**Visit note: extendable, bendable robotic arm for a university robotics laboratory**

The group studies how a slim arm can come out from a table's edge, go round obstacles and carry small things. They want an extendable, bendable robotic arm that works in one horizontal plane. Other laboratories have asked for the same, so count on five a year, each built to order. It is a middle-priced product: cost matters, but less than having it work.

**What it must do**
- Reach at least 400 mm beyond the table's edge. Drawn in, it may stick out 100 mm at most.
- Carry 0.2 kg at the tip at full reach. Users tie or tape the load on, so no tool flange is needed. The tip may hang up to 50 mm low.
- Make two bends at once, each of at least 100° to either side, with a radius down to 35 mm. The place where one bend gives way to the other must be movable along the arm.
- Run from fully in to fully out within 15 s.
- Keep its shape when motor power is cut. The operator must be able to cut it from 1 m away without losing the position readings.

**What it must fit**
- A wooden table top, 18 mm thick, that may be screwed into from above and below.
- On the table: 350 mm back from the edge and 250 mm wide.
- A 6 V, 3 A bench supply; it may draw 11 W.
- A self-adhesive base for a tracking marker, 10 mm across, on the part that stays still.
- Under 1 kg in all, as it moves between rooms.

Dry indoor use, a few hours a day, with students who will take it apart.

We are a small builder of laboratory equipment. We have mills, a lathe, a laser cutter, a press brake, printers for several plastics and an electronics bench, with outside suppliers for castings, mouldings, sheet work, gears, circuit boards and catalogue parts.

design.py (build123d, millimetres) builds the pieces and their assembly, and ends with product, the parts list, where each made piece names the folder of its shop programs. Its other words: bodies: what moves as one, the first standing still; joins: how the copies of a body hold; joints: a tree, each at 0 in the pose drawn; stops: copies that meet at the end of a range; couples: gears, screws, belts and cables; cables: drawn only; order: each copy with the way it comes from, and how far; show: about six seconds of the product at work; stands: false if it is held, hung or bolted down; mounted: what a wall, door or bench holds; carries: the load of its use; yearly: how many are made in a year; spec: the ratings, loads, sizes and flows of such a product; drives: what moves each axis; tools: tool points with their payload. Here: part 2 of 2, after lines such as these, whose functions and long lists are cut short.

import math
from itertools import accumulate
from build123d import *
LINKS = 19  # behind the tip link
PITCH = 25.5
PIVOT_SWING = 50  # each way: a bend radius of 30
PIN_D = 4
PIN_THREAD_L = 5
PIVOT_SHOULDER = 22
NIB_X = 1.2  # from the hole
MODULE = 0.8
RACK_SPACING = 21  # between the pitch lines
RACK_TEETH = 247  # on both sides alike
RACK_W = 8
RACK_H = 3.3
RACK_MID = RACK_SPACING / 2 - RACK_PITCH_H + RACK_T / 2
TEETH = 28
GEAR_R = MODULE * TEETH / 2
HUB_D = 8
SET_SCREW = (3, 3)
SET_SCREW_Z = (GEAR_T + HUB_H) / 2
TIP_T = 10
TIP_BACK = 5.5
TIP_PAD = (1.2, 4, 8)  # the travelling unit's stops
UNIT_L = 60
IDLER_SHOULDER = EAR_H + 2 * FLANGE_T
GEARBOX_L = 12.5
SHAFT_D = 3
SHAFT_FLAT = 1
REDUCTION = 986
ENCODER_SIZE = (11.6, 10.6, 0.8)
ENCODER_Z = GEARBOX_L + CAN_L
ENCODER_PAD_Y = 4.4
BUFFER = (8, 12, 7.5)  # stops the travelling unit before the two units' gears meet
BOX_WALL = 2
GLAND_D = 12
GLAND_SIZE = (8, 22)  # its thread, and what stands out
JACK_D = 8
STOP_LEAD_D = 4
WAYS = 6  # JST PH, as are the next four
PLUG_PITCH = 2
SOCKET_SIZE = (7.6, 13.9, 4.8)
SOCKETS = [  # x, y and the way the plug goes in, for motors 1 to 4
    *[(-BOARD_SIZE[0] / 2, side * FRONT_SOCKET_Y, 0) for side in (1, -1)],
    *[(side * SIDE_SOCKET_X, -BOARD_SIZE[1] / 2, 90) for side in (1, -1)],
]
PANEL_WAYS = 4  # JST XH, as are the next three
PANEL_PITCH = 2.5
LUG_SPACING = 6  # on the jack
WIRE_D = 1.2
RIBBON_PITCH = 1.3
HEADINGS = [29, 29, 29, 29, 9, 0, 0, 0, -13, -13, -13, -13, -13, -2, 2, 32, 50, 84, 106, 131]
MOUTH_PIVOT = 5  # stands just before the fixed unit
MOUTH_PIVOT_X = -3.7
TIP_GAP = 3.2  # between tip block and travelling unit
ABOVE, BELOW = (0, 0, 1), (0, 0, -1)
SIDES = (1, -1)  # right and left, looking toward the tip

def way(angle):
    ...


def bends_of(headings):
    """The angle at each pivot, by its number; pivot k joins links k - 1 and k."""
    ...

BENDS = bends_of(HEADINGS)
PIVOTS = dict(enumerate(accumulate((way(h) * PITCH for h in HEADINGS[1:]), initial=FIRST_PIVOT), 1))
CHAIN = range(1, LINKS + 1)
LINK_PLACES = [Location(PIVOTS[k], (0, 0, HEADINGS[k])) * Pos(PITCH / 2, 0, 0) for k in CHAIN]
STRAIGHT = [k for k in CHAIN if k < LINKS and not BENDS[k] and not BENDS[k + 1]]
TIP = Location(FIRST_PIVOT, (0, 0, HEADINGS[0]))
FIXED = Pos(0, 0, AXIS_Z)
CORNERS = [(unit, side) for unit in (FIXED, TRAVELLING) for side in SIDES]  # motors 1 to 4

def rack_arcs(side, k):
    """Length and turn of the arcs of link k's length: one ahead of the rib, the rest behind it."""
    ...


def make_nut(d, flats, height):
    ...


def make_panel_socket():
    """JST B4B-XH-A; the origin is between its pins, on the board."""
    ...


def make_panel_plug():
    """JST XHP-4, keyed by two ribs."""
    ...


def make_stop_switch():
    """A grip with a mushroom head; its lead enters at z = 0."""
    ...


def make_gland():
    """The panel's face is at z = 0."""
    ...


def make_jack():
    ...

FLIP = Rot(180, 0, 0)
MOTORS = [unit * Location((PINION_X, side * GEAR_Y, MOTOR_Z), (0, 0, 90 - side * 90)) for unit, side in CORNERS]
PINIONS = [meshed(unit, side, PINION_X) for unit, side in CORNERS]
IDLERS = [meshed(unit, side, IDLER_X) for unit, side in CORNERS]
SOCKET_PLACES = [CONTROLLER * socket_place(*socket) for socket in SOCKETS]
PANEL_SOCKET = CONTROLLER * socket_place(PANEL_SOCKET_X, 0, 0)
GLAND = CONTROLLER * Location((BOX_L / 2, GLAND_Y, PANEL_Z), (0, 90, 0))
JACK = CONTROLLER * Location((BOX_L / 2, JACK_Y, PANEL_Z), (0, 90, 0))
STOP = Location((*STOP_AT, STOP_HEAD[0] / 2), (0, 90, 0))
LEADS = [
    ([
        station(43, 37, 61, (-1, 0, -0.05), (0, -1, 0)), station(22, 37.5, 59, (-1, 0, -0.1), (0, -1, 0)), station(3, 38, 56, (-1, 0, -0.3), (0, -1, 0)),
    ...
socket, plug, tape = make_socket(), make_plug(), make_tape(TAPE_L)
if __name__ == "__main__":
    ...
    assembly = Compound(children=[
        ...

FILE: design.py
        *[place * socket for place in SOCKET_PLACES],  # Lead socket
        *[place * plug for place in SOCKET_PLACES],  # Lead plug
        PANEL_SOCKET * make_panel_socket(),  # Panel socket-1
        PANEL_SOCKET * make_panel_plug(),  # Panel plug-1
        STOP * make_stop_switch(),  # Stop switch-1
        GLAND * make_gland(),  # Gland-1
        GLAND * Pos(0, 0, -BOX_WALL) * FLIP * make_nut(GLAND_D, 15, 3),  # Gland nut-1
        JACK * make_jack(),  # Supply jack-1
        JACK * Pos(0, 0, -BOX_WALL) * FLIP * make_nut(JACK_D, 13, 4),  # Jack nut-1
    ])

# ---------------------------------------------------------------- bodies and joints

FOUR = (1, 2, 3, 4)
UNIT_OF = {1: "frame", 2: "frame", 3: "travelling unit", 4: "travelling unit"}
FED_LINK = 7  # lies between the fixed unit's pinions
RIDDEN_LINK = 1  # lies in the travelling unit
GROOVE_RUN = 0.52  # of a length of rack
SHARP_BEND = 20
RACK_FLEX = 3  # degrees, in its groove's play
INNER_ARM = 53  # from the fed link's rear pivot back to the point about which the inner section bends
OUTER_ARM = 40  # from the last pivot of the outer section forward to the point about which that bends
OUTER_PIVOTS = 4
INNER_PIVOTS = 5
FEED_STEPS = 7
TRAVEL = 112
RACK_SPEED = 32  # 27 rpm at the pinion, under its rated torque
RATED_TORQUE = 100  # N mm, which a gearbox bears for good
PEAK_TORQUE = 240  # N mm, at which the drivers limit the current


def copies(piece, numbers):
    return [f"{piece}-{n}" for n in numbers]


def link_body(k):
    return f"link {k}" if k else "tip"


def link_copy(k):
    return {0: "Tip link-1", LINKS: "Tail link-1"}.get(k, f"Link-{k}")


def link_bushings(k):
    return copies("Bushing", (2 * k - 1, 2 * k) if k else ())


def ear_bushings(i):
    return copies("Bushing", (2 * (LINKS + i) - 1, 2 * (LINKS + i)))


def rack_copy(side, k):
    if k == 0:
        return f"Rack end-{1 + (side < 0)}"
    if k in STRAIGHT:
        return f"Rack straight-{2 * STRAIGHT.index(k) + 1 + (side < 0)}"
    return f"{'Right' if side > 0 else 'Left'} rack at link {k}-1"


def link_at(place):
    return min(CHAIN, key=lambda k: (LINK_PLACES[k - 1].position - place.position).length)


def corner_copies(i):
    """What stands still in a drive unit at motor i."""
    pair = (2 * i - 1, 2 * i)
    return [*(f"{piece}-{i}" for piece in ("Motor holder", "Gearbox", "Motor", "Encoder", "Idler axle")), f"Nut-{LINKS + i}", *ear_bushings(i), *copies("Clamp screw", pair), *copies("Clamp nut", pair)]


bodies = {"frame": ["Drive housing-1"], "travelling unit": ["Drive housing-2", *corner_copies(3), *corner_copies(4), "Tape-2", "Tape-3"]}
joins = [["Marker-1", "Drive housing-1", "glue"], ["Panel socket-1", "Control board-1", "solder"]]
joins += [[insert, "Drive housing-1", "press"] for insert in copies("Insert", FOUR)]  # knurled, and melted in
joins += [["Panel plug-1", "Panel socket-1", "press"], *([f"Lead plug-{i}", f"Lead socket-{i}", "press"] for i in FOUR)]  # held by their friction locks
for k in range(LINKS + 1):
    pivot = [f"Pivot screw-{k + 1}", f"Nut-{k + 1}"] if k < LINKS else []
    bodies[link_body(k)] = [link_copy(k), *link_bushings(k), *pivot]
    joins += [[tight, link_copy(k), "press"] for tight in link_bushings(k) + pivot[:1]]
bodies["tip"] += [*copies("Anchor screw", (1, 2)), *copies("Rack end", (1, 2))]

# Each unit gives its section two freedoms: both racks fed alike change its length (slide), fed against each other they bend it (turn).
# Both slides end at stops. At full reach the tail link's nib meets the fixed unit, and the tip is 440 from that unit's mouth and 500 from its back.
# At power-up the motors draw the arm in slowly until the tip link's pads, the travelling unit and the buffer meet; all four counts are zeroed there.
# The controller pays out no rack further than a bend of 120 degrees at full reach asks, which leaves its end inside the case's lip.
FEED_OUT = round(MOUTH_PIVOT_X + (LINKS + 1 - MOUTH_PIVOT) * PITCH + NIB_X - UNIT_L, 2)
FEED_IN = round(MOUTH_PIVOT_X - (MOUTH_PIVOT - 1) * PITCH - TIP_BACK + TIP_GAP + UNIT_L + BUFFER[0], 2)
TRAVEL_HOME = round(TIP_PAD[0] - TIP_GAP, 2)
STRAIGHTENED = {f"pivot {k}": -BENDS[k] for k in CHAIN}
joints = [
    {"name": "inner section", "type": "turn-slide", "on": "frame", "moves": link_body(FED_LINK), "at": PIVOTS[FED_LINK + 1] + Vector(INNER_ARM, 0, 0), "axis": [-1, 0, 0], "about": [0, 0, 1],
     "range": {"slide": [FEED_IN, FEED_OUT], "turn": [-120, 120]}, "after": {**STRAIGHTENED, "inner section.slide": FEED_STEPS * PITCH}},
    {"name": "outer section", "type": "turn-slide", "on": link_body(RIDDEN_LINK), "moves": "travelling unit", "at": (TIP * Pos(OUTER_PIVOTS * PITCH - OUTER_ARM - TRAVEL, 0, 0)).position, "axis": way(HEADINGS[0]), "about": [0, 0, 1],
     "range": {"slide": [TRAVEL_HOME, FEED_OUT - FEED_IN], "turn": [-120, 120]}, "after": {**STRAIGHTENED, "inner section.slide": FEED_OUT, "outer section.slide": 160}},
]
stops = [
    {"joint": "inner section.slide", "at": FEED_IN, "between": ["Drive housing-2", "Base plate-1"]},
    {"joint": "inner section.slide", "at": FEED_OUT, "between": ["Tail link-1", "Drive housing-1"]},
    {"joint": "outer section.slide", "at": TRAVEL_HOME, "between": ["Drive housing-2", "Tip link-1"]},
    {"joint": "outer section.slide", "at": FEED_OUT - FEED_IN, "between": ["Drive housing-2", "Base plate-1"]},
]
for k in CHAIN:
    on, moves, sense = (k, k - 1, -1) if k <= FED_LINK else (k - 1, k, 1)
    # A pivot is limp only behind the fixed unit; in front of it the racks set its angle
    joints.append({"name": f"pivot {k}", "type": "hinge", "on": link_body(on), "moves": link_body(moves), "at": PIVOTS[k], "axis": [0, 0, sense], "range": [-PIVOT_SWING - BENDS[k], PIVOT_SWING - BENDS[k]], "limp": True})
    for side, name in zip(SIDES, ("right", "left")):
        if max(abs(BENDS[k]), abs(BENDS[k + 1])) < SHARP_BEND:
            sense = 1 if k in STRAIGHT or side * BENDS[k] > 0 else -1
            run = {"type": "slide", "axis": way(HEADINGS[k]) * sense, "range": [0, round(GROOVE_RUN * sum(length for length, _ in rack_arcs(side, k)), 1)], "comes_out": True}
        else:
            run = {"type": "hinge", "axis": [0, 0, 1], "range": [-RACK_FLEX, RACK_FLEX], "flexes": rack_copy(side, k)}
        bodies[f"{name} rack {k}"] = [rack_copy(side, k)]
        joints.append({"name": f"{name} groove {k}", "on": link_body(k), "moves": f"{name} rack {k}", "at": (LINK_PLACES[k - 1] * Pos(0, side * RACK_MID, 0)).position, **run})

couples, drives = [], []
for i, (unit, side) in enumerate(CORNERS, 1):
    section = "inner section" if unit is FIXED else "outer section"
    bodies[f"pinion {i}"] = [f"{piece}-{i}" for piece in ("Pinion", "Pinion hub", "Set screw", "Output shaft")]
    bodies[f"rotor {i}"] = [f"Rotor-{i}", f"Encoder magnet-{i}"]
    bodies[f"idler {i}"] = [f"Idler-{i}"]
    joins += [[bushing, f"Drive housing-{(i + 1) // 2}", "press"] for bushing in ear_bushings(i)]
    joins += [[f"Encoder-{i}", f"Motor-{i}", "solder"], [f"Encoder magnet-{i}", f"Rotor-{i}", "press"], [f"Lead socket-{i}", "Control board-1", "solder"]]
    for name, place in (("pinion", PINIONS[i - 1]), ("idler", IDLERS[i - 1]), ("rotor", MOTORS[i - 1] * Pos(0, 0, GEARBOX_L))):
        joints.append({"name": f"{name} {i}", "type": "hinge", "on": UNIT_OF[i], "moves": f"{name} {i}", "at": place.position, "axis": [0, 0, 1]})
    for name, place in (("Pinion", PINIONS[i - 1]), ("Idler", IDLERS[i - 1])):
        couples.append({"follows": f"{name.lower()} {i}", "drive": f"{section}.slide", "ratio": -side * math.degrees(1 / GEAR_R), "between": [f"{name}-{i}", rack_copy(side, link_at(place))]})
    couples.append({"follows": f"rotor {i}", "drive": f"pinion {i}", "ratio": REDUCTION, "between": [f"Rotor-{i}", f"Output shaft-{i}"], "unit": True})
    lever = 2 if side > 0 else RACK_SPACING / 1000
    drives.append({"joint": f"{section}.{'slide' if side > 0 else 'turn'}", "with": f"{section}.{'turn' if side > 0 else 'slide'}", "by": [f"Motor-{i}", f"Rotor-{i}"],
                   "rated": round(RATED_TORQUE / GEAR_R * lever, 2), "peak": round(PEAK_TORQUE / GEAR_R * lever, 2), "speed": RACK_SPEED if side > 0 else round(math.degrees(2 * RACK_SPEED / RACK_SPACING))})

# ---------------------------------------------------------------- show


def arc_angles(total, count, arm):
    """Shares a bend among count pivots, so that its two ends point at a place that lies arm from the last pivot. Gives the angles, and how much further that place then lies from the first pivot than in the straight chain."""
    if not total:
        return [0] * count, 0
    low, high = -0.5, 0.5
    for _ in range(30):
        skew = (low + high) / 2
        angles = [total / count * (1 + skew * (i - (count - 1) / 2)) for i in range(count)]
        corner = sum((way(a) * PITCH for a in accumulate(angles[:-1])), Vector()) - way(total) * arm
        low, high = (low, skew) if corner.Y * total < 0 else (skew, high)
    return angles, corner.X + arm - (count - 1) * PITCH


def pose(step, inner=0, outer=0):
    """All joints with the chain fed out by so many pitches, and its two sections bent."""
    straightened = min(step / 2, 1)
    headings = [h * (1 - straightened) if k <= FED_LINK else HEADINGS[max(k - step, FED_LINK)] for k, h in enumerate(HEADINGS)]
    bends = bends_of(headings)
    bends[LINKS] += 10 * straightened
    inner_angles, inner_shift = arc_angles(inner, INNER_PIVOTS, INNER_ARM)
    outer_angles, outer_shift = arc_angles(outer, OUTER_PIVOTS, OUTER_ARM)
    for i, angle in enumerate(inner_angles):
        bends[FED_LINK + INNER_PIVOTS - i] -= angle
    for i, angle in enumerate([outer / OUTER_PIVOTS, *outer_angles]):
        bends[RIDDEN_LINK + i] += angle
    travel = TRAVEL * max(step - 2, 0) / (FEED_STEPS - 2)
    values = {"inner section.slide": step * PITCH + inner_shift, "inner section.turn": inner, "outer section.slide": travel + outer_shift, "outer section.turn": outer}
    return {name: round(value, 2) for name, value in {**values, **{f"pivot {k}": bends[k] - BENDS[k] for k in CHAIN}}.items()}


show = [{"move": pose(step), "seconds": round(PITCH / RACK_SPEED, 2), "steady": True} for step in range(1, FEED_STEPS + 1)]
show += [{"move": pose(FEED_STEPS, 10 * n, 14 * m), "seconds": 0.16, "steady": True} for n, m in [*zip(range(1, 6), range(1, 6)), *zip(range(4, -7, -1), [5] * 11)]]

# ---------------------------------------------------------------- order of assembly


def put(names, direction, travel=40):
    return {"put": [names] if isinstance(names, str) else names, "from": list(direction), "travel": travel}


def group(name, steps, direction, travel=40):
    return [{"group": name, "steps": steps}, put(f"@{name}", direction, travel)]


def add_link(k, direction):
    """A link gets its bushings and its nut first."""
    bushings = [put(bushing, side) for bushing, side in zip(link_bushings(k), (ABOVE, BELOW))]
    return group(link_body(k), [put(link_copy(k), ABOVE), *bushings, *([put(f"Nut-{k + 1}", BELOW, 10)] if k < LINKS else [])], direction)


def pin(k):
    return [put(f"Pivot screw-{k}", ABOVE)]


def add_links(numbers):
    return [step for k in numbers for step in add_link(k, way(HEADINGS[k])) + pin(k)]


def drive_unit(n):
    heading = HEADINGS[0] * (n - 1)
    steps = [put(f"Drive housing-{n}", ABOVE)]
    for i in (2 * n - 1, 2 * n):
        outward, pair, (upper, lower) = way(heading + 90) * CORNERS[i - 1][1], (2 * i - 1, 2 * i), ear_bushings(i)
        pinion, gear_motor = [f"Pinion-{i}", f"Pinion hub-{i}"], [f"{piece}-{i}" for piece in ("Gearbox", "Motor", "Rotor", "Output shaft")]
        motor = [put(gear_motor, ABOVE), put(pinion, BELOW), put(f"Set screw-{i}", -Plane(PINIONS[i - 1]).x_dir, 10)]
        steps += [put(upper, ABOVE), put(lower, BELOW), put(f"Idler-{i}", -way(heading)), put(f"Idler axle-{i}", ABOVE), put(f"Nut-{LINKS + i}", BELOW)]
        steps += [*group(f"motor {i}", motor, outward), *group(f"holder {i}", [put(f"Motor holder-{i}", ABOVE), put(copies("Clamp nut", pair), -outward, 5)], ABOVE)]
        steps += [put(copies("Clamp screw", pair), outward), put(f"Encoder-{i}", ABOVE), put(f"Encoder magnet-{i}", ABOVE)]
    return steps


def plugged(i):
    return -way(SOCKETS[i - 1][2])


order = [
    *drive_unit(1), put(copies("Insert", FOUR), BELOW), put("Base plate-1", BELOW), put(copies("Foot screw", FOUR), BELOW),
    *group("middle links", [*add_link(5, ABOVE), *add_links((6, 7))], (1, 0, 0), 90),
    *add_link(4, (-1, 0, 0)), *pin(5),
    *group("front", [*add_link(0, ABOVE), *add_links((1, 2, 3)), *group("travelling unit", drive_unit(2), way(HEADINGS[0]), 100)], -way(HEADINGS[0])), *pin(4),
    *add_links(range(8, LINKS + 1)),
    *[{"put": [rack_copy(side, k) for side in SIDES], "in_place": "threaded"} for k in range(LINKS + 1)],
    *[put(f"Anchor screw-{n}", way(HEADINGS[0] + 90) * side) for n, side in enumerate(SIDES, 1)],
    put("Marker-1", ABOVE),
    put("Storage case-1", BELOW), put(copies("Case screw", (1, 2)), ABOVE), put(copies("Table screw", FOUR), ABOVE),
    *group("box", [put("Controller box-1", ABOVE), put("Gland-1", (1, 0, 0)), put("Gland nut-1", (-1, 0, 0), 12), put("Supply jack-1", (1, 0, 0)), put("Jack nut-1", (-1, 0, 0), 12)], BELOW),
    put(copies("Table screw", (5, 6)), BELOW),
    *group("board", [
        put("Control board-1", ABOVE), put([*copies("Lead socket", FOUR), "Panel socket-1"], ABOVE),
        put("Panel plug-1", ABOVE), *[put(f"Lead plug-{i}", plugged(i), 15) for i in FOUR],
    ], BELOW),
    put("Controller tray-1", BELOW), put(copies("Board screw", FOUR), BELOW), put("Stop switch-1", (1, 0, 0), 120),
    {"put": ["Wide tape-1", *copies("Tape", (1, 2, 3))], "in_place": "wound"},
]

# ---------------------------------------------------------------- electrics
# +6V: from a 6 V 3 A bench supply through the jack, the panel plug J6 (22 AWG) and fuse F1 (3 A); feeds the stop switch and the regulator U4.
# VM: +6V behind the latching stop switch; feeds the drivers U2 and U3, which limit each motor to 0.43 A (0.24 N m), 1.7 A in all.
# The operator holds the stop switch, outside the arm's sweep, on 1.5 m of two-core lead (22 AWG) through the gland; it is drawn laid down on a short lead
# +3V3: from U4, 60 mA; feeds the processor U1 and the four encoders, which go on counting when the stop switch is open.
# Motors and encoders 1 and 2 (fixed unit): U2, sockets J1 and J2. Motors and encoders 3 and 4 (travelling unit): U3, sockets J3 and J4.
# Each lead has six wires of 26 AWG: motor, motor, +3V3, channel A, channel B, ground. There are no brakes: the gearboxes hold the pose.
# A bead of hot-melt glue over each encoder's pads relieves its wires; it is not drawn
WIRE_COLOURS = ["#4a2a18", "#8c2414", "#a8541a", "#a8902a", "#3c5a2a", "#2c3440"]


def lead_wires(i):
    places, carried = LEADS[i - 1]
    pads = MOTORS[i - 1] * Location((0, ENCODER_PAD_Y, ENCODER_Z + ENCODER_SIZE[2] + WIRE_D / 2), (0, 0, 90))
    mouth = SOCKET_PLACES[i - 1] * Pos(-2, 0, SOCKET_SIZE[2] / 2) * FLIP  # the brown wire goes to pin 1 of every socket
    route = [(UNIT_OF[i], pads, PLUG_PITCH), *((UNIT_OF[i] if n < carried else "frame", place, RIBBON_PITCH) for n, place in enumerate(places)), ("frame", mouth, PLUG_PITCH)]
    return [{"d": WIRE_D, "finish": f"{colour} plastic", "through": [[body, (place * Pos(0, (n - (WAYS - 1) / 2) * pitch, 0)).position, Plane(place).x_dir] for body, place, pitch in route]} for n, colour in enumerate(WIRE_COLOURS)]


def panel_wire(start, pin, colour):
    """From a lug of the jack or a core of the stop switch's lead to a pin of the plug, in a loop that lets the board down."""
    end = (PANEL_SOCKET * Pos(0, ((PANEL_WAYS + 1) / 2 - pin) * PANEL_PITCH, 9.8)).position
    inward, aside, lift = Vector(-1, 0, 0), Vector(0, math.copysign(1, end.Y), 0), 1 if pin in (1, PANEL_WAYS) else -1
    loop = [(end + inward * x + aside * y + Vector(0, 0, z + lift), along) for x, y, z, along in ((0, 17, 1, inward + aside / 2), (9, 15, 3, -aside), (6, 6, 7, -aside - inward))]
    return {"d": 1.3, "finish": f"{colour} plastic", "through": [["frame", at, along] for at, along in [(start, inward), *loop, (end, BELOW)]]}


def inside(panel, depth, y):
    return (panel * Pos(0, y, -depth)).position


stop_lead = {"d": STOP_LEAD_D, "finish": "black rubber", "through": [["frame", at, (1, 0, 0)] for at in (inside(GLAND, GLAND_SIZE[0], 0), inside(GLAND, -GLAND_SIZE[1], 0), STOP.position)]}
cables = [
    *(wire for i in FOUR for wire in lead_wires(i)), stop_lead,
    *(panel_wire(inside(JACK, 13, side * LUG_SPACING / 2), pin, colour) for side, pin, colour in ((1, 1, "black"), (-1, 2, "red"))),
    *(panel_wire(inside(GLAND, GLAND_SIZE[0], side * STOP_LEAD_D / 5), pin, "red") for side, pin in ((1, 3), (-1, 4))),
]

# ---------------------------------------------------------------- product

GEAR_MOTOR = "micro metal gear motor HP 6 V 1.6 A, 12 x 10, with 1000:1 gearbox and rear shaft"
PINION = f"spur gear, module {MODULE}, {TEETH} teeth, acetal on a brass hub, bore {SHAFT_D}, tapped M{SET_SCREW[0]}"
RACK = {"bought": f"moulded flexible rack, module {MODULE}, {RACK_W} x {RACK_H}, cut to {RACK_TEETH} teeth", "material": "acetal (POM)", "finish": "#1b2278 plastic", "flexible": True}
GEAR = {"material": "acetal (POM)", "finish": "#eeeae0 plastic"}
TAPE = {"bought": "yellow polyester tape", "material": "PET", "finish": "#b09a34 plastic", "flexible": True}


def printed(folder, finish="white plastic", material="ABS"):
    return {"folder": folder, "material": material, "finish": finish}


def thread(male, d, pitch, start, end):
    return [{"male": male, "d": d, "pitch": pitch, "from": start, "to": end}]


def shoulder_screw(shoulder):
    return {"bought": f"low-head socket shoulder screw {PIN_D} x {shoulder}, M3 x {PIN_THREAD_L}", "material": "alloy steel 42CrMo4", "finish": "blackened steel", "threads": thread(True, 3, 0.5, [0, 0, -shoulder], [0, 0, -shoulder - PIN_THREAD_L])}


product = {
    "name": "Extendable, bendable robotic arm",
    "yearly": 5,
    "pieces": {
        "Link": printed("link"),
        "Tip link": printed("tip_link"),
        "Tail link": printed("tail_link"),
        "Drive housing": printed("drive_housing"),
        "Motor holder": printed("motor_holder"),
        "Base plate": printed("base_plate"),
        "Storage case": printed("storage_case", material="PLA"),
        "Controller box": printed("controller_box", "black plastic"),
        "Controller tray": printed("controller_tray", "black plastic"),
        "Control board": {"folder": "control_board", "material": "FR4", "finish": "green plastic"},
        **{rack_copy(side, k).rpartition("-")[0]: RACK for side in SIDES for k in range(LINKS + 1)},
        "Pinion": {"bought": PINION, **GEAR},
        "Pinion hub": {"bought": PINION, "material": "brass C360", "finish": "brass", "threads": thread(False, SET_SCREW[0], 0.5, [-HUB_D / 2, 0, SET_SCREW_Z], [-SHAFT_FLAT, 0, SET_SCREW_Z])},
        "Set screw": {"bought": "ISO4026 M3x3"},
        "Idler": {"bought": f"spur gear, module {MODULE}, {TEETH} teeth, acetal, bore {PIN_D}", **GEAR},
        "Gearbox": {"bought": GEAR_MOTOR, "material": "brass C360", "finish": "brass", "grams": 4},
        "Motor": {"bought": GEAR_MOTOR, "material": "steel DC01", "finish": "zinc steel", "grams": 4.2},
        "Rotor": {"bought": GEAR_MOTOR, "material": "steel C45", "finish": "steel", "grams": 1.4},
        "Output shaft": {"bought": GEAR_MOTOR, "material": "steel C45", "finish": "steel", "grams": 0.9},
        "Encoder": {"bought": "Hall encoder board for micro metal gear motors, two channels, 2.7 to 18 V", "material": "FR4", "finish": "#14241e plastic", "grams": 0.5},
        "Encoder magnet": {"bought": "six-pole encoder magnet disc 7.6 x 2", "finish": "black plastic", "grams": 0.4},
        "Bushing": {"bought": "oil-free flanged bushing 4 x 6 x 4, flange 9, bore F10 once pressed in", "material": "acetal (POM)", "finish": "#1c1c1a plastic"},
        "Pivot screw": shoulder_screw(PIVOT_SHOULDER),
        "Idler axle": shoulder_screw(IDLER_SHOULDER),
        "Nut": {"bought": "ISO10511 M3"},
        "Clamp screw": {"bought": "ISO7045 M2x12"},
        "Clamp nut": {"bought": "ISO10511 M2"},
        "Anchor screw": {"bought": "TAPPING 2.9x16"},
        "Foot screw": {"bought": "ISO10642 M3x8"},
        "Table screw": {"bought": "TAPPING 2.9x19"},
        "Insert": {"bought": "INSERT M3x3"},
        "Case screw": {"bought": "TAPPING 3.5x19"},
        "Board screw": {"bought": "TAPPING 2.2x16"},
        "Marker": {"bought": "self-adhesive base for a tracking marker, 10 x 2", "material": "ABS", "finish": "black plastic"},
        "Tape": TAPE,
        "Wide tape": TAPE,
        "Lead socket": {"bought": "socket JST S6B-PH-K, 2 A", "material": "PA6", "finish": "white plastic"},
        "Lead plug": {"bought": "plug JST PHR-6 with crimped contacts, 2 A", "material": "PA6", "finish": "white plastic"},
        "Panel socket": {"bought": "socket JST B4B-XH-A, 3 A", "material": "PA6", "finish": "white plastic"},
        "Panel plug": {"bought": "plug JST XHP-4 with crimped contacts, 3 A", "material": "PA6", "finish": "white plastic"},
        "Stop switch": {"bought": "hand-held stop switch with latching mushroom head, 30 V 3 A, on a 1.5 m lead", "finish": "red plastic", "grams": 25},
        "Gland": {"bought": "GLAND M12"},
        "Gland nut": {"bought": "lock nut for a cable gland, M12x1.5", "material": "brass C360", "finish": "chrome", "threads": thread(False, GLAND_D, 1.5, [0, 0, 0], [0, 0, 3])},
        "Supply jack": {"bought": "JACK 5.5x2.1"},
        "Jack nut": {"bought": "ISO4035 M8x1"},
    },
    "bodies": bodies,
    "joins": joins,
    "joints": joints,
    "stops": stops,
    "couples": couples,
    "drives": drives,
    "tools": [{"on": "Tip link-1", "at": (TIP * Pos(-TIP_BACK - TIP_T, 0, 0)).position, "payload_kg": 0.2}],
    "carries": [{"on": ["Tip link-1"], "newtons": 2}],
    "cables": cables,
    "order": order,
    "show": show,
    "stands": False,
    "mounted": ["Base plate-1", "Storage case-1", "Controller box-1", *copies("Case screw", (1, 2)), *copies("Table screw", range(1, 7))],
    "spec": {
        "grams": 471 + 230,
        "volts": 6,
        "watts": 11,
        "loads": [{"on": "Tip link-1", "newtons": 15, "way": [0, 0, -1]}],
    },
}
